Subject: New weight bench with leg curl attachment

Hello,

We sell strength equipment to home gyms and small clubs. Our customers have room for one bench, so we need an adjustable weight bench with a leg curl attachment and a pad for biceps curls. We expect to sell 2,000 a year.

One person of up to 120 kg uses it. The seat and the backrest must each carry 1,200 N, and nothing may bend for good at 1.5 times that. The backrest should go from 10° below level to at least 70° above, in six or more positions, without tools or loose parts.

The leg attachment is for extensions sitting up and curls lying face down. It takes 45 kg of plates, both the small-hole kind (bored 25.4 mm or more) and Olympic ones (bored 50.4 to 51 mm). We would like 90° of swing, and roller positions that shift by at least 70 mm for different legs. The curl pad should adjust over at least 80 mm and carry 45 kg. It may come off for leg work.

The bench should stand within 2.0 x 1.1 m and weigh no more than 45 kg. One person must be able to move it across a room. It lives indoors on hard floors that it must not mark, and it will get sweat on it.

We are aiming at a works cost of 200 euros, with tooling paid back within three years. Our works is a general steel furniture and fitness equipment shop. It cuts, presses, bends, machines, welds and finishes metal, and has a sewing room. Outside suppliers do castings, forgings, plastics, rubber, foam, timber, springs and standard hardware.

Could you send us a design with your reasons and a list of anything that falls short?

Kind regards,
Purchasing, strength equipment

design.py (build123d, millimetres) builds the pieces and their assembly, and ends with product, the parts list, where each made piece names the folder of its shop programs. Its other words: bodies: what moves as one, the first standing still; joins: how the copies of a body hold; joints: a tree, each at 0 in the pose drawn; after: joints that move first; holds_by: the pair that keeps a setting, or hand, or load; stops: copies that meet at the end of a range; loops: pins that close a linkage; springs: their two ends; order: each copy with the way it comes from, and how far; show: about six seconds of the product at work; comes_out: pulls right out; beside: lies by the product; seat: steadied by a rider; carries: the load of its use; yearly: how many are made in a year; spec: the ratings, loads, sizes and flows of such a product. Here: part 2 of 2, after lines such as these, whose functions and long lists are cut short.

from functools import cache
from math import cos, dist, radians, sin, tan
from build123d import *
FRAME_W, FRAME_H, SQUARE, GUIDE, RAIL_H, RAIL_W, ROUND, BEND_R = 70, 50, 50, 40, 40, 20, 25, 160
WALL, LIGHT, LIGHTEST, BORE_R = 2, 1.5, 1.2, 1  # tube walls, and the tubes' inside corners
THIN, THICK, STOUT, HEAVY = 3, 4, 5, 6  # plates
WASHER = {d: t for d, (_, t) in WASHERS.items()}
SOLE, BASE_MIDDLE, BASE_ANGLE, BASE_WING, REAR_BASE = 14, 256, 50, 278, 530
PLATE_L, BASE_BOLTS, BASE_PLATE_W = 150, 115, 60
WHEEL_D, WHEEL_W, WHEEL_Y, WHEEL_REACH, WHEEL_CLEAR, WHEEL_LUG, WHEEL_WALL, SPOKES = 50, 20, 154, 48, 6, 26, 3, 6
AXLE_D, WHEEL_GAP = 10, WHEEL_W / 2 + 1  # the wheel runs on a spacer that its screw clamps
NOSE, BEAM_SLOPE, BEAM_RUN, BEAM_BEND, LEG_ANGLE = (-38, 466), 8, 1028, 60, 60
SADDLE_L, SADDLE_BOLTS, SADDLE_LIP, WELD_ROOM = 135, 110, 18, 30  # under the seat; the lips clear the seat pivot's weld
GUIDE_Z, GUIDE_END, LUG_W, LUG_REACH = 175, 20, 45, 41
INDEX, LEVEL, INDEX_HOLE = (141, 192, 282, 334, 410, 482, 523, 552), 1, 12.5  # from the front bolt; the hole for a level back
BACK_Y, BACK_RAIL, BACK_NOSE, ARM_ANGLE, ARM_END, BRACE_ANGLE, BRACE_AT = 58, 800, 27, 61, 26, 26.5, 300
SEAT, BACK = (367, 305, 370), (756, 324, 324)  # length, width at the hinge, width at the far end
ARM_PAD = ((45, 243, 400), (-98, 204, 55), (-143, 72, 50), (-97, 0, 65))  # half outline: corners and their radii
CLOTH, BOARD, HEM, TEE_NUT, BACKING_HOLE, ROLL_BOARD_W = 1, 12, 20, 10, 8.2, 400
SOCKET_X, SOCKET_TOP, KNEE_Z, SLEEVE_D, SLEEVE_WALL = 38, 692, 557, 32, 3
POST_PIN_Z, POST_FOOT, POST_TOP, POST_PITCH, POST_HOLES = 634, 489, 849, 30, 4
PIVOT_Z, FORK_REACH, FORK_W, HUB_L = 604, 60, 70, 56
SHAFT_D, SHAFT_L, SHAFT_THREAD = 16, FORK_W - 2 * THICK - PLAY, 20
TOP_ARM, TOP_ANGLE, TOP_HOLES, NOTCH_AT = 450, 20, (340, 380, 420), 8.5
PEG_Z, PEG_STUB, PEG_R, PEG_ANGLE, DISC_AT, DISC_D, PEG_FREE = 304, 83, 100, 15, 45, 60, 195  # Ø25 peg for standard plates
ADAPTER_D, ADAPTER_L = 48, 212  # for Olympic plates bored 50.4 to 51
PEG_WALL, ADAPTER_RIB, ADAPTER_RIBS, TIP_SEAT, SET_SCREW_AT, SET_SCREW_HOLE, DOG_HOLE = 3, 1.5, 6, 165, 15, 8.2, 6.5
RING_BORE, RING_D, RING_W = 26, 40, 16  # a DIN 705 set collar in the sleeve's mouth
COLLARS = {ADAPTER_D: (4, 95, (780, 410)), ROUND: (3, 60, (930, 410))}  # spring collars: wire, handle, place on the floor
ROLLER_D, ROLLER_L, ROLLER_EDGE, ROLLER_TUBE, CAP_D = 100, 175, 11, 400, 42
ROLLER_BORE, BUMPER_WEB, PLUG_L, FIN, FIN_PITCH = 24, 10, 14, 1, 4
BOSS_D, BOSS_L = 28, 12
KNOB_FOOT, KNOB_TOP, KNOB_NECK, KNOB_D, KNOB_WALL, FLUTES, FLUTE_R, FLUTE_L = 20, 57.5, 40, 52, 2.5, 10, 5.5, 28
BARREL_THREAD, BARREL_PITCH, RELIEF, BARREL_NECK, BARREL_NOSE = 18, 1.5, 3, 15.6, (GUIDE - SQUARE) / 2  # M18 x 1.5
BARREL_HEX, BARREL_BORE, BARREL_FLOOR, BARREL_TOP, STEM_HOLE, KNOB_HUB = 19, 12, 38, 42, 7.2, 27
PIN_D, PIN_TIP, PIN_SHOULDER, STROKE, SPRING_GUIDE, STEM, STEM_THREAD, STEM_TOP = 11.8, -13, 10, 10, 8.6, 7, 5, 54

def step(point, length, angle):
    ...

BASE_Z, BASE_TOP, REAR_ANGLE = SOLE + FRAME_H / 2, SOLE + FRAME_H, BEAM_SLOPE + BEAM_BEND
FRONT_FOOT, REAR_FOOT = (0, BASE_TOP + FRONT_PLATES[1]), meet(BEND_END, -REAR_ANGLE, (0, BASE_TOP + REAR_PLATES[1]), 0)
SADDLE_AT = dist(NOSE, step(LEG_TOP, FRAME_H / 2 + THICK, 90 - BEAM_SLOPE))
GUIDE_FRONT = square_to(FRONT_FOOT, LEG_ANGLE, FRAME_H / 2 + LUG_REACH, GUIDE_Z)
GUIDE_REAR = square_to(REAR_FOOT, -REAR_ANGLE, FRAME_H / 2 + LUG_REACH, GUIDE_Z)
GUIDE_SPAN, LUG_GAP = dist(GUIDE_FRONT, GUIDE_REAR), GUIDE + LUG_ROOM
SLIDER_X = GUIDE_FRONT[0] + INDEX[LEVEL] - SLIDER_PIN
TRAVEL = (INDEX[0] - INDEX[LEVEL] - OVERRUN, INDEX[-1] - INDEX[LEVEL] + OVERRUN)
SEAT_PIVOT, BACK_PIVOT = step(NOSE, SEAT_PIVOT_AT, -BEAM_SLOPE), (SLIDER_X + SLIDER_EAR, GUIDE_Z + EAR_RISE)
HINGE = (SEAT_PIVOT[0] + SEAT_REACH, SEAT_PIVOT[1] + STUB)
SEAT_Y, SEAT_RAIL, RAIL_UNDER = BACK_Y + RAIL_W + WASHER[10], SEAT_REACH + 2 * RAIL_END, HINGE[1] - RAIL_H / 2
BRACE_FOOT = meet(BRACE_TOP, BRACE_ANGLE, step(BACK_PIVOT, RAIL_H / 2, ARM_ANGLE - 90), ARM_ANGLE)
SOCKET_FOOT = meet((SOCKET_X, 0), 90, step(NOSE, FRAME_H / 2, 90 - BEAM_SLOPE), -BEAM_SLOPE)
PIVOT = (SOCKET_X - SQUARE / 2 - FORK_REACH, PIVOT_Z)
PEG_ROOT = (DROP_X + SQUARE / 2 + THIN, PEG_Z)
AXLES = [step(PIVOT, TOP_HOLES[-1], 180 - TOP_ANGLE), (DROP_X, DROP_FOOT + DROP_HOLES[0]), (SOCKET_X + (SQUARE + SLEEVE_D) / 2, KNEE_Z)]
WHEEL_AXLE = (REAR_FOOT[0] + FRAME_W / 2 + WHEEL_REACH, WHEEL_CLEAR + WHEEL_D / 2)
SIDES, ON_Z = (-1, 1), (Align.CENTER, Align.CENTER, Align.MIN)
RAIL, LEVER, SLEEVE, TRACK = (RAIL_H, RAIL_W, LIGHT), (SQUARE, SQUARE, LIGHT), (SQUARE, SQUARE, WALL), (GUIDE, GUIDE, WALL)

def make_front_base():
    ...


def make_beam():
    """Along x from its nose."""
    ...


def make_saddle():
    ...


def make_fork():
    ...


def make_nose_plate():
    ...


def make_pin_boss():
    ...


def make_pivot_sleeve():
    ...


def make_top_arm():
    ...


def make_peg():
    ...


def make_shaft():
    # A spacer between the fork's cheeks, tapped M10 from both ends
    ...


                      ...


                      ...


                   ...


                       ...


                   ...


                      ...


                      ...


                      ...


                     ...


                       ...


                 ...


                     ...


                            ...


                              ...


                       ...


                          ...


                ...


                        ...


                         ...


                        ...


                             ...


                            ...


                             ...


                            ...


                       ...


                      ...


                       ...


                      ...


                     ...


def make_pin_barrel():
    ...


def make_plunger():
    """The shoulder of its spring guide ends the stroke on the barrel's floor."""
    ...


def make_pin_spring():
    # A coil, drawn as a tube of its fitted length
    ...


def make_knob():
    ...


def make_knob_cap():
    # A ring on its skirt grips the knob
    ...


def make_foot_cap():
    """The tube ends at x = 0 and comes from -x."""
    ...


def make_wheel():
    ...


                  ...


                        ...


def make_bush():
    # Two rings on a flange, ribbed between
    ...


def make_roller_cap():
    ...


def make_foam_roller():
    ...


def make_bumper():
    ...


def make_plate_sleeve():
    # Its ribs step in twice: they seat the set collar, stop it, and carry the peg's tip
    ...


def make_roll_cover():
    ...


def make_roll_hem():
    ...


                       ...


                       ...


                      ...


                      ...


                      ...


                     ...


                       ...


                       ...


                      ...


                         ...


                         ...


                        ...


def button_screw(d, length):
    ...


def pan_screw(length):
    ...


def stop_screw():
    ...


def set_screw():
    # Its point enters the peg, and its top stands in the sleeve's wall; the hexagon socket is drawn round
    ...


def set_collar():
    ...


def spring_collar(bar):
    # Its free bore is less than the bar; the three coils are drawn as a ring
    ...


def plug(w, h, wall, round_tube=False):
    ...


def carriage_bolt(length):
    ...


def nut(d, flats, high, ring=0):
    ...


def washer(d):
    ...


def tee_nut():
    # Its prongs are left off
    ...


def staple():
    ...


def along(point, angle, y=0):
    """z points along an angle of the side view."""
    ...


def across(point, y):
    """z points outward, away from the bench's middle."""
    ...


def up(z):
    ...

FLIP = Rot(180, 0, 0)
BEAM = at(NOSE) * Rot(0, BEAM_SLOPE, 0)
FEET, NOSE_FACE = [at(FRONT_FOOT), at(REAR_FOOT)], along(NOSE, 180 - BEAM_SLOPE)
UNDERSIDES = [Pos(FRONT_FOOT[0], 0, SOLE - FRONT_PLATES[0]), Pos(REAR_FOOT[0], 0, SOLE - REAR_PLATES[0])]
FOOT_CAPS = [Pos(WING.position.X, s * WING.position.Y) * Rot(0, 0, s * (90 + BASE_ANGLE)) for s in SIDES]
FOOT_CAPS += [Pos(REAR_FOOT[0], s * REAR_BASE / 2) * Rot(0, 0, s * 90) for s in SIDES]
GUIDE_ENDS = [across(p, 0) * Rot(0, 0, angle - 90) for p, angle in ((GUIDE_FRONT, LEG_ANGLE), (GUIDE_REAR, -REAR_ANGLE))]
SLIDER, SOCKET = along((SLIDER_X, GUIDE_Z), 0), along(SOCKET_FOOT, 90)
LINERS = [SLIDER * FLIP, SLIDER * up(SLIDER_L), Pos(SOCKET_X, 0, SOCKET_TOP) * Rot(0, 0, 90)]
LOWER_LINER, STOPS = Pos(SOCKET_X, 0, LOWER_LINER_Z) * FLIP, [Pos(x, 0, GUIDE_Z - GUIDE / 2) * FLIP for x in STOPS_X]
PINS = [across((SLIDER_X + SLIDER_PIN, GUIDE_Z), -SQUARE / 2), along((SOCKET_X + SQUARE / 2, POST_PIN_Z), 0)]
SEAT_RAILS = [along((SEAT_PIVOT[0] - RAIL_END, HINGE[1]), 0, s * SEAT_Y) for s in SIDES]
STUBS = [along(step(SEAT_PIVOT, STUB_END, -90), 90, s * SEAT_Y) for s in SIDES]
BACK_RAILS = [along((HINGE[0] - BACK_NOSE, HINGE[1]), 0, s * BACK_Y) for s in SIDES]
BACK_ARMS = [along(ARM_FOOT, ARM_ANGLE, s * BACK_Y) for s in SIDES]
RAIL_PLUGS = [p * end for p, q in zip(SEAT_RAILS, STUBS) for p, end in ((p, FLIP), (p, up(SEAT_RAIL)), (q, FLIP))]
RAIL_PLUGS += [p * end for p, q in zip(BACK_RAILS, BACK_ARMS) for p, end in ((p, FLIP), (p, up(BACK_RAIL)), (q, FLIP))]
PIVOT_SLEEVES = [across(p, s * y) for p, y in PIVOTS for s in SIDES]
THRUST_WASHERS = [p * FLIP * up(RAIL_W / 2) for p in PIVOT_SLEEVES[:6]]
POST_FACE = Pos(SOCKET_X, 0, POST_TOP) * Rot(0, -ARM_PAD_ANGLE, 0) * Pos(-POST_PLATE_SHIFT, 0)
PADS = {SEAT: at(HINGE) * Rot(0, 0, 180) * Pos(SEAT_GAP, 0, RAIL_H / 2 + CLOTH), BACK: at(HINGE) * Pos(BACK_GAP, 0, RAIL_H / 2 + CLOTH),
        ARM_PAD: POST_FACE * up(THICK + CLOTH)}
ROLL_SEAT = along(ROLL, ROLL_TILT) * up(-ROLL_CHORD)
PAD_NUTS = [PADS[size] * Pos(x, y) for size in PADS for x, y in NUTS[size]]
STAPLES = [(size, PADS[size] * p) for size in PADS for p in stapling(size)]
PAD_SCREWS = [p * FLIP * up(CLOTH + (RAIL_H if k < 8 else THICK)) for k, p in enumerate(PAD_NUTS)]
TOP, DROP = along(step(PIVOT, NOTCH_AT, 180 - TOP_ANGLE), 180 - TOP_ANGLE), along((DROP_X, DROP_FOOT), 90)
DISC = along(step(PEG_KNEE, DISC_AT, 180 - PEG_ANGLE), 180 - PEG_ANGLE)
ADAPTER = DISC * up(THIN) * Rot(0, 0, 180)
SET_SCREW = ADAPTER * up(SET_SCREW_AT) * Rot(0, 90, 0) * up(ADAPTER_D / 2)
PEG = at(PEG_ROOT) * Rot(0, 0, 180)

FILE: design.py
ROLLER_ENDS = [across(p, s * ROLLER_TUBE / 2) for p in AXLES for s in SIDES]
WHEELS = [across(WHEEL_AXLE, s * WHEEL_Y) for s in SIDES]
GUIDE_PLUGS = [along(step(p, GUIDE_END, angle), angle) for p, angle in ((GUIDE_FRONT, 180), (GUIDE_REAR, 0))]
SHAFT_ENDS = [across(PIVOT, s * FORK_W / 2) for s in SIDES]

CARRIAGE = [p * Pos(0, s * BASE_BOLTS / 2) * FLIP for p in UNDERSIDES for s in SIDES]

# Through bolts, M10: the face under the head's washer, and the grip
BOLTS = [(BEAM * Pos(SADDLE_AT + s * SADDLE_BOLTS / 2, 0, FRAME_H / 2 + THICK), FRAME_H + 2 * THICK) for s in SIDES]
BOLTS += [(across(p, -LUG_GAP / 2 - THIN), LUG_GAP + 2 * THIN) for p in (GUIDE_FRONT, GUIDE_REAR)]
BOLTS += [(across(SEAT_PIVOT, -SEAT_Y - RAIL_W / 2), 2 * SEAT_Y + RAIL_W), (across(BACK_PIVOT, -BACK_Y - RAIL_W / 2), 2 * BACK_Y + RAIL_W)]
BOLTS += [(across(HINGE, s * (BACK_Y - RAIL_W / 2)) * FLIP, 2 * RAIL_W + WASHER[10]) for s in SIDES]
HEAD_SEATS = [p for p, _ in BOLTS] + SHAFT_ENDS
NUT_SEATS = [p * FLIP * up(grip) for p, grip in BOLTS] + [p * Pos(0, s * BASE_BOLTS / 2) for p in FEET for s in SIDES]
HEADS = [p * up(WASHER[10]) for p in HEAD_SEATS]

if __name__ == "__main__":
    assembly = Compound(children=[
        up(BASE_Z) * make_front_base(),  # Front base-1
        *[Pos(FRONT_FOOT[0], s * BASE_BOLTS / 2, BASE_Z - WALL / 2) * make_crush_tube() for s in SIDES],  # Crush tube
        across((REAR_FOOT[0], BASE_Z), -1) * up(-1 - REAR_BASE / 2) * make_rear_base(),  # Rear base-1
        UNDERSIDES[0] * make_front_base_plate(),  # Front base plate-1
        UNDERSIDES[1] * make_rear_base_plate(),  # Rear base plate-1
        Pos(FRONT_FOOT[0], 0, BASE_TOP) * make_front_foot_plate(),  # Front foot plate-1
        Pos(REAR_FOOT[0], 0, BASE_TOP) * make_rear_foot_plate(),  # Rear foot plate-1
        *[p * make_foot_cap() for p in FOOT_CAPS],  # Foot cap
        *[p * up(z) * make_wheel_lug() for p in WHEELS for z in (-WHEEL_GAP - THIN, WHEEL_GAP)],  # Wheel lug
        *[p * make_wheel() for p in WHEELS],  # Wheel
        *[p * make_wheel_spacer() for p in WHEELS],  # Wheel spacer
        along(FRONT_FOOT, LEG_ANGLE) * make_front_leg(),  # Front leg-1
        BEAM * Pos(SADDLE_AT, 0, -FRAME_H / 2 - THICK) * make_saddle(),  # Saddle-1
        BEAM * Pos(SADDLE_AT, 0, FRAME_H / 2 + THICK) * FLIP * make_saddle(),  # Reinforcing plate-1
        BEAM * make_beam(),  # Beam-1
        NOSE_FACE * make_nose_plate(),  # Nose plate-1
        NOSE_FACE * up(HEAVY) * make_bumper(),  # Bumper-1
        *[p * up(z) * make_guide_lug() for p in GUIDE_ENDS for z in (LUG_GAP / 2, -LUG_GAP / 2 - THIN)],  # Guide lug
        across(SEAT_PIVOT, 0) * make_seat_pivot_tube(),  # Seat pivot tube-1
        SOCKET * make_socket(),  # Socket-1
        along(PIVOT, 180) * up(-FORK_REACH) * make_fork(),  # Fork-1
        across(AXLES[2], 0) * make_roller_sleeve(),  # Roller sleeve-1
        along(GUIDE_FRONT, 0) * up(-GUIDE_END) * make_guide_tube(),  # Guide tube-1
        *[p * plug(*TRACK) for p in GUIDE_PLUGS],  # Guide plug
        *[p * stop_screw() for p in STOPS],  # Stop screw
        SLIDER * make_slider(),  # Slider-1
        *[across(BACK_PIVOT, s * SQUARE / 2) * Rot(0, 0, -90 * s) * make_slider_ear() for s in SIDES],  # Slider ear
        across(BACK_PIVOT, 0) * make_slider_cross_tube(),  # Slider cross tube-1
        *[p * make_liner() for p in LINERS],  # Liner
        LOWER_LINER * make_lower_liner(),  # Lower liner-1
        *[p * make_pin_boss() for p in PINS],  # Pin boss
        *[p * make_pin_barrel() for p in PINS],  # Pin barrel
        *[p * make_plunger() for p in PINS],  # Plunger
        *[p * up(PIN_SHOULDER) * make_pin_spring() for p in PINS],  # Pin spring
        *[p * make_knob() for p in PINS],  # Knob
        *[p * up(KNOB_TOP) * make_knob_cap() for p in PINS],  # Knob cap
        *[p * make_seat_rail() for p in SEAT_RAILS],  # Seat rail
        *[p * make_seat_stub() for p in STUBS],  # Seat stub
        *[p * make_back_rail() for p in BACK_RAILS],  # Back rail
        *[p * make_back_arm() for p in BACK_ARMS],  # Back arm
        *[along(BRACE_FOOT, BRACE_ANGLE, s * BACK_Y) * make_back_brace() for s in SIDES],  # Back brace
        *[p * make_pivot_sleeve() for p in PIVOT_SLEEVES],  # Pivot sleeve
        *[p * washer(10) for p in THRUST_WASHERS],  # Thrust washer
        *[p * plug(*RAIL) for p in RAIL_PLUGS],  # Rail plug
        *[p * up((LIGHT - RAIL_H) / 2) * make_rail_spacer() for p in PAD_SCREWS[:8]],  # Rail spacer
        Pos(SOCKET_X, 0, POST_FOOT) * make_post(),  # Post-1
        POST_FACE * make_post_plate(),  # Post plate-1
        PADS[SEAT] * make_seat_board(),  # Seat board-1
        PADS[SEAT] * make_seat_foam(),  # Seat foam-1
        PADS[SEAT] * make_seat_cover(),  # Seat cover-1
        PADS[SEAT] * up(-CLOTH) * make_seat_backing(),  # Seat backing-1
        PADS[BACK] * make_back_board(),  # Back board-1
        PADS[BACK] * make_back_foam(),  # Back foam-1
        PADS[BACK] * make_back_cover(),  # Back cover-1
        PADS[BACK] * up(-CLOTH) * make_back_backing(),  # Back backing-1
        PADS[ARM_PAD] * make_arm_board(),  # Arm board-1
        PADS[ARM_PAD] * make_arm_foam(),  # Arm foam-1
        PADS[ARM_PAD] * make_arm_cover(),  # Arm cover-1
        PADS[ARM_PAD] * ROLL_SEAT * make_roll_cover(),  # Roll cover-1
        PADS[ARM_PAD] * make_roll_hem(),  # Roll hem-1
        PADS[ARM_PAD] * up(-CLOTH) * make_arm_backing(),  # Arm backing-1
        across(PIVOT, 0) * make_hub(),  # Hub-1
        *[across(PIVOT, s * HUB_L / 2) * make_bush() for s in SIDES],  # Bush
        across(PIVOT, 0) * up(-SHAFT_L / 2) * make_shaft(),  # Shaft-1
        TOP * make_top_arm(),  # Top arm-1
        DROP * make_drop_arm(),  # Drop arm-1

        *[p * plug(*LEVER) for p in (TOP * up(TOP_ARM - NOTCH_AT), DROP * FLIP)],  # Lever plug
        PEG * make_peg(),  # Peg-1
        DISC * make_peg_disc(),  # Peg disc-1
        *[p * plug(ROUND, ROUND, PEG_WALL, True) for p in (along(PEG_ROOT, 0), DISC * up(THIN + PEG_FREE))],  # Peg plug
        ADAPTER * make_plate_sleeve(),  # Plate sleeve-1
        Pos(COLLARS[ADAPTER_D][2]) * spring_collar(ADAPTER_D),  # Large spring collar-1
        Pos(COLLARS[ROUND][2]) * spring_collar(ROUND),  # Small spring collar-1
        *[across(p, 0) * make_roller_tube() for p in AXLES],  # Roller tube
        *[p * up(-ROLLER_L) * make_foam_roller() for p in ROLLER_ENDS],  # Foam roller
        *[p * make_roller_cap() for p in ROLLER_ENDS],  # Roller cap

        *[p * button_screw(10, 75) for p in HEADS[0:2]],  # Saddle bolt
        *[p * button_screw(10, 65) for p in HEADS[2:4]],  # Guide bolt
        HEADS[4] * button_screw(10, 200),  # Seat pivot bolt-1
        HEADS[5] * button_screw(10, 155),  # Back pivot bolt-1
        *[p * button_screw(10, 60) for p in HEADS[6:8]],  # Hinge bolt
        *[p * button_screw(10, 20) for p in HEADS[8:]],  # Shaft bolt, thread lock
        *[p * carriage_bolt(80) for p in CARRIAGE[:2]],  # Front carriage bolt
        *[p * carriage_bolt(75) for p in CARRIAGE[2:]],  # Rear carriage bolt
        *[p * washer(10) for p in HEAD_SEATS + NUT_SEATS],  # Washer M10
        *[p * up(WASHER[10]) * nut(10, 16, 8.4, 3) for p in NUT_SEATS],  # Lock nut M10
        *[p * up(CLOTH + BOARD) * tee_nut() for p in PAD_NUTS],  # Tee nut
        *[p * staple() for _, p in STAPLES],  # Staple
        *[p * washer(8) for p in PAD_SCREWS],  # Washer M8
        *[p * up(WASHER[8]) * button_screw(8, 55) for p in PAD_SCREWS[:8]],  # Pad bolt
        *[p * up(WASHER[8]) * button_screw(8, 16) for p in PAD_SCREWS[8:]],  # Arm pad bolt
        *[p * up(WHEEL_GAP + THIN) * pan_screw(40) for p in WHEELS],  # Wheel screw
        *[p * FLIP * up(WHEEL_GAP + THIN) * washer(6) for p in WHEELS],  # Washer M6
        *[p * FLIP * up(WHEEL_GAP + THIN + WASHER[6]) * nut(6, 10, 5.2, 1.8) for p in WHEELS],  # Lock nut M6
        NOSE_FACE * up(HEAVY + BUMPER_WEB) * pan_screw(20),  # Bumper screw, thread lock-1
        SET_SCREW * set_screw(),  # Set screw, thread lock-1
        ADAPTER * up(SET_SCREW_AT) * set_collar(),  # Set collar-1
        *[p * up(BARREL_TOP + KNOB_WALL) * washer(5) for p in PINS],  # Washer M5
        *[p * up(BARREL_TOP + KNOB_WALL + WASHER[5]) * nut(5, 8, 4.7, 1.5) for p in PINS],  # Lock nut M5
    ])


def made(material, finish, *names, **words):
    return {n: {"folder": n.lower().replace(" ", "_"), "material": material, "finish": finish, **words} for n in names}


def bought(name, material, finish, grams, *threads):
    return {"bought": name, "material": material, "finish": finish, "grams": grams, "threads": threads}


def thread(male, d, pitch, start, end):
    return {"male": male, "d": d, "pitch": pitch, "from": [0, 0, start], "to": [0, 0, end]}


def bought_bolt(kind, length, threaded):
    return bought(f"{kind} M10x{length}, {threaded} of thread, class 8.8", "steel", "zinc steel", round(8 + 0.6 * length),
                  thread(True, 10, 1.5, threaded - length, -length))


def copies(name, *numbers):
    return [f"{name}-{k}" for k in numbers]


def put(names, way, travel):
    """A step of assembly; a place stands for its z direction."""
    return {"put": [names] if isinstance(names, str) else names,
            "from": tuple(Plane(way).z_dir) if isinstance(way, Location) else way, "travel": travel}


def group(name, first, *steps):
    return {"group": name, "steps": [{"put": [first]}, *steps]}


def lock(k):
    return [put(f"Washer M10-{len(HEAD_SEATS) + k}", NUT_SEATS[k - 1], 25), put(f"Lock nut M10-{k}", NUT_SEATS[k - 1], 20)]


def bolt(name, k):
    return [put(f"Washer M10-{k}", HEADS[k - 1], 10), put(name, HEADS[k - 1], BOLTS[k - 1][1] + 25), *lock(k)]


def pull_pin(k):
    return group(f"pin {k}", f"Pin barrel-{k}", put(f"Pin spring-{k}", PINS[k - 1] * FLIP, 45), put(f"Plunger-{k}", PINS[k - 1] * FLIP, 60),
                 *[put(f"{name}-{k}", PINS[k - 1], 35) for name in ("Knob", "Washer M5", "Lock nut M5", "Knob cap")])


def pivot_sleeves(k, *numbers):
    return [put(f"Pivot sleeve-{n}", OUT[k], 25) for n in numbers]


def rail_plugs(first):
    return [put(f"Rail plug-{k}", RAIL_PLUGS[k - 1], 20) for k in range(first, first + 3)]


def staples(size):
    return [f"Staple-{k + 1}" for k, (pad, _) in enumerate(STAPLES) if pad == size]


def upholster(name, size):
    top, under, arm = PADS[size], PADS[size] * FLIP, size == ARM_PAD
    return group(f"{name} pad", f"{name} board-1", put(copies("Tee nut", *PAD_FIXINGS[name]), top, 20),
                 put(f"{name} foam-1", top * Rot(0, 90, 0) if arm else top, 280), put("@sewn cover" if arm else f"{name} cover-1", top, 90),
                 put(f"{name} backing-1", under, 10), put(staples(size), under, 12))


def pad_bolts(name, size):
    numbers = PAD_FIXINGS[name]

    def from_below(piece, travel, fixings=numbers):
        sideways = {"put": copies(piece, *fixings), "path": [(0, 0, -travel), (0, 30, 0)]}  # in from the side, above the braces
        return sideways if size == BACK else put(copies(piece, *fixings), PADS[size] * FLIP, travel)

    rest = ([from_below("Washer M8", 10), from_below("Arm pad bolt", 20, (1, 2))] if size == ARM_PAD else
            [from_below("Rail spacer", 40), from_below("Washer M8", 10), from_below("Pad bolt", 56)])
    return [put(f"@{name} pad", PADS[size], 30), *rest]


def xyz(point, y=0):
    return [point[0], y, point[1]]


STEEL, PAINT, BLACK = "mild steel S235", "light grey paint", "black plastic"
UP, DOWN, FRONT, REAR, NEAR, FAR = (0, 0, 1), (0, 0, -1), (-1, 0, 0), (1, 0, 0), (0, -1, 0), (0, 1, 0)
OUT = {1: NEAR, 2: FAR}
PAD_FIXINGS = {"Seat": (1, 2, 3, 4), "Back": (5, 6, 7, 8), "Arm": (9, 10)}
PAD_COPIES = {name: [*[f"{name} {layer}-1" for layer in ("board", "foam", "cover", "backing")], *staples(size),
                     *copies("Tee nut", *numbers), *copies("Washer M8", *numbers)] for (name, numbers), size in zip(PAD_FIXINGS.items(), PADS)}
BARREL = {k: [f"Pin barrel-{k}", f"Pin spring-{k}"] for k in (1, 2)}
KNOB = {k: [f"{name}-{k}" for name in ("Plunger", "Knob", "Knob cap", "Washer M5", "Lock nut M5")] for k in (1, 2)}
WELDS = {  # MIG seams; those of the pivot sleeves fill a chamfer and are dressed flush
    "Front base-1": ["Front base plate-1"], "Rear base-1": ["Rear base plate-1", *copies("Wheel lug", 1, 2, 3, 4)],
    "Front leg-1": ["Front foot plate-1", "Saddle-1", *copies("Guide lug", 1, 2)],
    "Beam-1": ["Rear foot plate-1", *copies("Guide lug", 3, 4), "Nose plate-1", "Seat pivot tube-1", "Socket-1"],
    "Socket-1": ["Fork-1", "Roller sleeve-1", "Pin boss-2"],
    "Slider-1": ["Pin boss-1", *copies("Slider ear", 1, 2)], "Slider cross tube-1": copies("Slider ear", 1, 2), "Post-1": ["Post plate-1"],
    "Top arm-1": ["Hub-1", "Drop arm-1"], "Peg-1": ["Drop arm-1", "Peg disc-1"],
    **{f"Seat stub-{k}": [f"Pivot sleeve-{k}"] for k in (1, 2)},
    **{f"Seat rail-{k}": [f"Seat stub-{k}", f"Pivot sleeve-{k + 2}"] for k in (1, 2)},
    **{f"Back arm-{k}": [f"Back brace-{k}", f"Pivot sleeve-{k + 4}"] for k in (1, 2)},
    **{f"Back rail-{k}": [f"Back arm-{k}", f"Back brace-{k}", f"Pivot sleeve-{k + 6}"] for k in (1, 2)},
}
PRESSED = {  # fins, ribs, barbs and foam are drawn unsqueezed; the tee nuts are driven in and hold by their prongs
    "Front base-1": copies("Foot cap", 1, 2), "Rear base-1": copies("Foot cap", 3, 4), "Hub-1": copies("Bush", 1, 2),
    "Peg-1": copies("Peg plug", 1, 2), "Top arm-1": ["Lever plug-1"], "Drop arm-1": ["Lever plug-2"],
    "Guide tube-1": copies("Guide plug", 1, 2),
    **{f"Knob-{k}": [f"Knob cap-{k}"] for k in (1, 2)},
    **{f"Seat rail-{k}": copies("Rail plug", 3 * k - 2, 3 * k - 1) for k in (1, 2)},
    **{f"Seat stub-{k}": copies("Rail plug", 3 * k) for k in (1, 2)},
    **{f"Back rail-{k}": copies("Rail plug", 3 * k + 4, 3 * k + 5) for k in (1, 2)},
    **{f"Back arm-{k}": copies("Rail plug", 3 * k + 6) for k in (1, 2)},
    **{f"Roller tube-{k}": copies("Foam roller", 2 * k - 1, 2 * k) + copies("Roller cap", 2 * k - 1, 2 * k) for k in (1, 2, 3)},
    **{f"{name} board-1": copies("Tee nut", *numbers) for name, numbers in PAD_FIXINGS.items()},
}
JOINS = {"weld": WELDS, "press": PRESSED, "glue": {f"{name} board-1": [f"{name} foam-1"] for name in PAD_FIXINGS},
         "snap": {"Slider-1": copies("Liner", 1, 2), "Socket-1": ["Liner-3", "Lower liner-1"]},
         "sew": {"Roll cover-1": ["Arm cover-1", "Roll hem-1"]}}
UPRIGHT, SLACKEN = INDEX[-1] - INDEX[LEVEL], 360  # one turn of a knob frees its clamp
UNSCREW = (BOSS_L - BARREL_NOSE + 1) / BARREL_PITCH * 360
POST_SINK = round(POST_FOOT - SOCKET_FOOT[1] - GUIDE / 2 * tan(radians(BEAM_SLOPE)), 1)  # with its pin out the post stands on the beam
POST_OUT = 600
SWING = 90.65  # from the bumper up to the socket's rim

product = {
    "name": "Adjustable weight bench with leg lever",
    "yearly": 2000,
    "pieces": {
        **made("structural steel S355", PAINT, "Front base", "Front leg", "Beam", "Seat pivot tube", "Guide tube", "Peg",  # the most loaded
               "Front base plate", "Front foot plate", "Saddle", "Reinforcing plate", "Nose plate"),
        **made(STEEL, PAINT, "Rear base", "Rear base plate", "Rear foot plate", "Wheel lug", "Guide lug", "Pivot sleeve", "Socket", "Fork",
               "Roller sleeve", "Slider", "Slider ear", "Slider cross tube", "Seat rail", "Seat stub",
               "Back rail", "Back arm", "Back brace", "Post", "Post plate", "Hub", "Top arm", "Drop arm", "Peg disc"),
        **made(STEEL, "zinc steel", "Roller tube", "Rail spacer", "Wheel spacer", "Crush tube"),
        **made("free-cutting steel 11SMnPb30", "zinc steel", "Shaft"),
        **made("free-cutting steel 11SMnPb30", "zinc steel", "Pin barrel",
               threads=[thread(True, BARREL_THREAD, BARREL_PITCH, BARREL_NOSE, KNOB_FOOT - RELIEF)]),
        **made(STEEL, PAINT, "Pin boss", threads=[thread(False, BARREL_THREAD, BARREL_PITCH, 0, BOSS_L)]),
        **made("steel C45", "zinc steel", "Plunger"),
        **made("spring steel", "blackened steel", "Pin spring"),
        **made("PP", BLACK, "Wheel", "Plate sleeve"),
        **made("ABS", BLACK, "Knob"),
        **made("TPE", BLACK, "Foot cap", "Roller cap", "Knob cap"),
        **made("acetal (POM)", BLACK, "Liner", "Lower liner", "Bush"),
        **made("rubber", "black rubber", "Bumper"),
        **made("foam", "dark grey foam", "Foam roller", "Seat foam", "Back foam", "Arm foam"),  # EVA rollers and PU pads
        **made("plywood", "plywood", "Seat board", "Back board", "Arm board"),
        **made("fabric", "dark grey fabric", "Seat cover", "Back cover", "Arm cover", "Roll cover", "Roll hem"),
        **made("fabric", "dark grey fabric", "Seat backing", "Back backing", "Arm backing"),
        **{name: {"bought": size} for name, size in {
            "Saddle bolt": "ISO7380 M10x75", "Guide bolt": "ISO7380 M10x65", "Stop screw": "TAPPING 6.3x13",
            "Shaft bolt, thread lock": "ISO7380 M10x20", "Pad bolt": "ISO7380 M8x55", "Arm pad bolt": "ISO7380 M8x16",
            "Wheel screw": "ISO7045 M6x40", "Bumper screw, thread lock": "ISO7045 M6x20", "Thrust washer": "NYLON M10",
            **{f"Washer M{d}": f"ISO7089 M{d}" for d in WASHER}, **{f"Lock nut M{d}": f"ISO10511 M{d}" for d in (10, 6, 5)}}.items()},
        **{f"{name} bolt": bought_bolt("socket pan bolt", length, 20) for name, length in (("Seat pivot", 200), ("Back pivot", 155), ("Hinge", 60))},
        **{f"{name} carriage bolt": bought_bolt("DIN 603 carriage bolt", length, 26) for name, length in (("Front", 80), ("Rear", 75))},
        **{f"{name} plug": bought(f"ribbed insert for tube {size}", "TPE", BLACK, grams)
           for name, size, grams in (("Rail", "40x20x1.5", 4), ("Lever", "50x50x1.5", 12), ("Guide", "40x40x2", 8), ("Peg", "25x3", 3))},
        "Large spring collar": bought("spring collar for a 48 mm plate sleeve", "spring steel", "chrome", 80),
        "Small spring collar": bought("spring collar for a 25 mm bar", "spring steel", "chrome", 26),
        "Set collar": bought("DIN 705 set collar 26x40x16", "steel", "zinc steel", 88,
                             {**thread(False, 8, 1.25, 0, 0), "from": [RING_D / 2, 0, 0], "to": [RING_BORE / 2, 0, 0]}),
        "Set screw, thread lock": bought("ISO 4028 dog-point set screw M8x16", "steel", "blackened steel", 4, thread(True, 8, 1.25, 0, -10.75)),
        "Staple": bought("upholstery staple 12.8x10", "steel", "zinc steel", 0.15),
        "Tee nut": bought("four-prong tee nut M8x11", "steel", "zinc steel", 6, thread(False, 8, 1.25, 1.5, -11)),
    },
    "bodies": {
        "frame": ["Beam-1"],
        "slider": ["Slider-1", "Slider cross tube-1", "Pin boss-1", *copies("Slider ear", 1, 2), *copies("Liner", 1, 2)],
        "seat": [*PAD_COPIES["Seat"], *copies("Pad bolt", 1, 2, 3, 4), *copies("Rail spacer", 1, 2, 3, 4), *copies("Seat rail", 1, 2),
                 *copies("Seat stub", 1, 2), *copies("Rail plug", *range(1, 7)), "Seat pivot bolt-1", *copies("Hinge bolt", 1, 2),
                 *copies("Washer M10", 5, 7, 8, 15, 17, 18), *copies("Lock nut M10", 5, 7, 8),
                 *copies("Pivot sleeve", 1, 2, 3, 4), *copies("Thrust washer", 1, 2, 3, 4)],
        "back": [*PAD_COPIES["Back"], *copies("Pad bolt", 5, 6, 7, 8), *copies("Rail spacer", 5, 6, 7, 8), *copies("Back rail", 1, 2),
                 *copies("Back arm", 1, 2), *copies("Back brace", 1, 2), *copies("Rail plug", *range(7, 13)), "Back pivot bolt-1",
                 *copies("Washer M10", 6, 16), "Lock nut M10-6", *copies("Pivot sleeve", 5, 6, 7, 8), *copies("Thrust washer", 5, 6)],
        "post": [*PAD_COPIES["Arm"], "Roll cover-1", "Roll hem-1", "Post-1", "Post plate-1", *copies("Arm pad bolt", 1, 2)],
        "lever": ["Hub-1", "Top arm-1", "Drop arm-1", "Peg-1", "Peg disc-1", "Plate sleeve-1", "Set screw, thread lock-1", "Set collar-1",
                  *copies("Bush", 1, 2), *copies("Lever plug", 1, 2), *copies("Peg plug", 1, 2),
                  *copies("Roller tube", 1, 2), *copies("Foam roller", 1, 2, 3, 4), *copies("Roller cap", 1, 2, 3, 4)],
        "back barrel": BARREL[1], "back knob": KNOB[1], "post barrel": BARREL[2], "post knob": KNOB[2],
        "near wheel": ["Wheel-1"], "far wheel": ["Wheel-2"],
    },
    "joins": [[piece, host, how] for how, table in JOINS.items() for host, pieces in table.items() for piece in pieces],
    "joints": [
        {"name": "incline", "type": "slide", "on": "frame", "moves": "slider", "at": xyz((SLIDER_X, GUIDE_Z)), "axis": REAR,
         "range": TRAVEL, "after": {"back clamp": SLACKEN, "back pin": STROKE}, "holds_by": ["Plunger-1", "Guide tube-1"]},
        {"name": "back pivot", "type": "hinge", "on": "slider", "moves": "back", "at": xyz(BACK_PIVOT), "axis": NEAR, "range": [-14, 80]},
        {"name": "seat pivot", "type": "hinge", "on": "frame", "moves": "seat", "at": xyz(SEAT_PIVOT), "axis": FAR, "range": [-5.3, 12.5]},
        *[joint for name, host, place, axis in (("back", "slider", PINS[0], NEAR), ("post", "frame", PINS[1], REAR))
          for joint in (
            {"name": f"{name} clamp", "type": "screw", "on": host, "moves": f"{name} barrel", "at": tuple(place.position), "axis": axis,
             "pitch": BARREL_PITCH, "range": [0, UNSCREW], "comes_out": True},
            {"name": f"{name} pin", "type": "slide", "on": f"{name} barrel", "moves": f"{name} knob", "at": tuple(place.position), "axis": axis,
             "range": [0, STROKE]})],
        {"name": "arm pad", "type": "slide", "on": "frame", "moves": "post", "at": [SOCKET_X, 0, SOCKET_TOP], "axis": UP,
         "range": [-POST_SINK, POST_OUT], "after": {"post clamp": SLACKEN, "post pin": STROKE}, "comes_out": True,
         "holds_by": ["Plunger-2", "Post-1"]},
        {"name": "leg lever", "type": "hinge", "on": "frame", "moves": "lever", "at": xyz(PIVOT), "axis": FAR, "range": [0, SWING],
         "after": {"post clamp": SLACKEN, "post pin": STROKE, "arm pad": POST_OUT}},
        *[{"name": name, "type": "hinge", "on": "frame", "moves": name, "at": tuple(p.position), "axis": FAR}
          for name, p in zip(("near wheel", "far wheel"), WHEELS)],
    ],
    "loops": [{"between": ["seat", "back"], "at": xyz(HINGE), "axis": FAR}],
    "stops": [*[{"joint": "incline", "at": TRAVEL[k - 1], "between": [f"Liner-{k}", f"Stop screw-{k}"]} for k in (1, 2)],
              {"joint": "back clamp", "at": 0, "between": ["Pin barrel-1", "Guide tube-1"]},
              {"joint": "post clamp", "at": 0, "between": ["Pin barrel-2", "Post-1"]},
              {"joint": "arm pad", "at": -POST_SINK, "between": ["Post-1", "Beam-1"]},
              {"joint": "leg lever", "at": 0, "between": ["Drop arm-1", "Bumper-1"]},
              {"joint": "leg lever", "at": SWING, "between": ["Top arm-1", "Socket-1"]},
              *[{"joint": joint, "at": value, "between": [f"{piece}-{k}", f"Pin barrel-{k}"]}
                for k, joint in ((1, "back pin"), (2, "post pin")) for value, piece in ((0, "Knob"), (STROKE, "Plunger"))]],
    "springs": [{"copy": f"Pin spring-{k + 1}", "from": [f"{name} barrel", tuple((PINS[k] * up(BARREL_FLOOR)).position)],
                 "to": [f"{name} knob", tuple((PINS[k] * up(PIN_SHOULDER)).position)]} for k, name in enumerate(("back", "post"))],
    "beside": ["Large spring collar-1", "Small spring collar-1"],  # they go on the sleeve or the bare peg after the plates
    # Each weldment is powder coated before its plastics go in, and the frame's bolts are tightened last
    # The pivots' lock nuts are set snug; the other bolts draw lugs and cheeks in over the play that is drawn
    "order": [
        group("front leg", "Front leg-1", put("Front foot plate-1", DOWN, 20), put("Saddle-1", BEAM, 20), put(copies("Guide lug", 1, 2), REAR, 20)),
        group("main frame", "Beam-1", put("Rear foot plate-1", DOWN, 20), put(copies("Guide lug", 3, 4), FRONT, 20),
              put("Nose plate-1", NOSE_FACE, 20), put("Seat pivot tube-1", NEAR, 120),
              put("Socket-1", UP, 20), put("Pin boss-2", REAR, 20), put("Roller sleeve-1", REAR, 20), put("Fork-1", FRONT, 20),
              put("Lower liner-1", UP, 115), put("Liner-3", UP, 45),
              put("Bumper-1", NOSE_FACE, 20), put("Bumper screw, thread lock-1", NOSE_FACE, 40)),
        group("front base", "Front base-1", put(copies("Crush tube", 1, 2), DOWN, 55), put("Front base plate-1", DOWN, 20),
              *[put(f"Foot cap-{k}", FOOT_CAPS[k - 1] * Rot(0, 90, 0), 70) for k in (1, 2)],
              put(copies("Front carriage bolt", 1, 2), DOWN, 85)),
        *[group(f"wheel {k}", f"Wheel-{k}", put(f"Wheel spacer-{k}", OUT[k], 25)) for k in (1, 2)],

        group("rear base", "Rear base-1", put("Rear base plate-1", DOWN, 20), put(copies("Wheel lug", 1, 2, 3, 4), REAR, 20),
              *[s for k in (1, 2) for s in (
                  put(f"Foot cap-{k + 2}", OUT[k], 70), put(f"@wheel {k}", REAR, 50), put(f"Wheel screw-{k}", OUT[k], 45),
                  put(f"Washer M6-{k}", OUT[3 - k], 20), put(f"Lock nut M6-{k}", OUT[3 - k], 20))],
              put(copies("Rear carriage bolt", 1, 2), DOWN, 80)),
        pull_pin(1), pull_pin(2),
        group("slider", "Slider-1", put("Pin boss-1", NEAR, 20), *[put(f"Slider ear-{k}", OUT[k], 20) for k in (1, 2)],
              put("Slider cross tube-1", NEAR, 90), put("Liner-1", FRONT, 45), put("Liner-2", REAR, 45),
              put("Guide tube-1", REAR, 400), put(copies("Stop screw", 1, 2), DOWN, 20),
              put("Guide plug-1", FRONT, 20), put("Guide plug-2", REAR, 20), put("@pin 1", NEAR, 30)),
        *[group(f"seat rail {k}", f"Seat rail-{k}", put(f"Seat stub-{k}", DOWN, 20), *pivot_sleeves(k, k, k + 2), *rail_plugs(3 * k - 2))
          for k in (1, 2)],
        *[group(f"back frame {k}", f"Back rail-{k}", put(f"Back arm-{k}", DOWN, 20), put(f"Back brace-{k}", OUT[k], 30),
                *pivot_sleeves(k, k + 4, k + 6), *rail_plugs(3 * k + 4)) for k in (1, 2)],
        group("sewn cover", "Arm cover-1", put("Roll cover-1", PADS[ARM_PAD] * ROLL_SEAT, 80), put("Roll hem-1", PADS[ARM_PAD] * FLIP, 30)),
        upholster("Seat", SEAT), upholster("Back", BACK), upholster("Arm", ARM_PAD),
        group("post", "Post-1", put("Post plate-1", POST_FACE, 20), *pad_bolts("Arm", ARM_PAD)),
        group("lever", "Top arm-1", put("Hub-1", TOP * FLIP, 40), put("Drop arm-1", DOWN, 30), put("Peg-1", FRONT, 70),
              put("Peg disc-1", DISC, 210), *[put(f"Bush-{k}", OUT[k], 30) for k in (1, 2)], put("Shaft-1", NEAR, 70),
              put("Lever plug-1", TOP, 20), put("Lever plug-2", DOWN, 20), put("Peg plug-1", REAR, 20), put("Peg plug-2", DISC, 20)),
        {"put": ["@front base"]}, put("@front leg", UP, 30), *lock(9), *lock(10),
        group("rear frame", "@rear base", put("@main frame", UP, 30), *lock(11), *lock(12)),
        put("@rear frame", BEAM, 30), put("Reinforcing plate-1", BEAM, 20), *bolt("Saddle bolt-1", 1), *bolt("Saddle bolt-2", 2),
        put("@slider", DOWN, 60), *bolt("Guide bolt-1", 3), *bolt("Guide bolt-2", 4),
        *[put(name, OUT[k], 40) for k in (1, 2) for name in (f"Thrust washer-{k + 4}", f"@back frame {k}")], *bolt("Back pivot bolt-1", 6),
        *[put(name, OUT[k], 40) for k in (1, 2) for name in (copies("Thrust washer", k, k + 2), f"@seat rail {k}")],
        *bolt("Seat pivot bolt-1", 5), *bolt("Hinge bolt-1", 7), *bolt("Hinge bolt-2", 8),

        *pad_bolts("Seat", SEAT), *pad_bolts("Back", BACK), put("@post", UP, 220), put("@pin 2", REAR, 30),
        put("@lever", FRONT, 70), *[put(name, OUT[k], 25) for k in (1, 2) for name in (f"Washer M10-{k + 8}", f"Shaft bolt, thread lock-{k}")],
        put(copies("Roller tube", 1, 2, 3), NEAR, 240),
        *[put(copies(name, k, k + 2, k + 4), OUT[k], travel) for k in (1, 2) for name, travel in (("Foam roller", 180), ("Roller cap", 20))],
        group("sleeve", "Plate sleeve-1", put("Set collar-1", DISC * FLIP, 30)), put("@sleeve", DISC, 215),
        put("Set screw, thread lock-1", SET_SCREW, 20), put(["Large spring collar-1", "Small spring collar-1"], UP, 20),
    ],
    "show": [{"move": {joint: value}, "seconds": seconds} for joint, value, seconds in (
        ("back clamp", SLACKEN, 0.3), ("back pin", STROKE, 0.2), ("incline", UPRIGHT, 1.4), ("back pin", 0, 0.2), ("back clamp", 0, 0.3),
        ("post clamp", SLACKEN, 0.3), ("post pin", STROKE, 0.2), ("arm pad", (POST_HOLES - 1) * POST_PITCH, 0.6), ("post pin", 0, 0.2),
        ("post clamp", 0, 0.3), *[("leg lever", angle, 0.7) for angle in (48, 0, 48, 0)])],
    "carries": [{"on": ["Seat cover-1"], "newtons": 1200}, {"on": ["Back cover-1"], "newtons": 1200}],
    "spec": {"size": [1840, 950, 970],
             "loads": [{"on": "Plate sleeve-1", "newtons": 450, "way": DOWN, "at": tuple((DISC * up(PEG_FREE / 3)).position)},
                       {"on": "Arm cover-1", "newtons": 450, "way": DOWN}]},
}
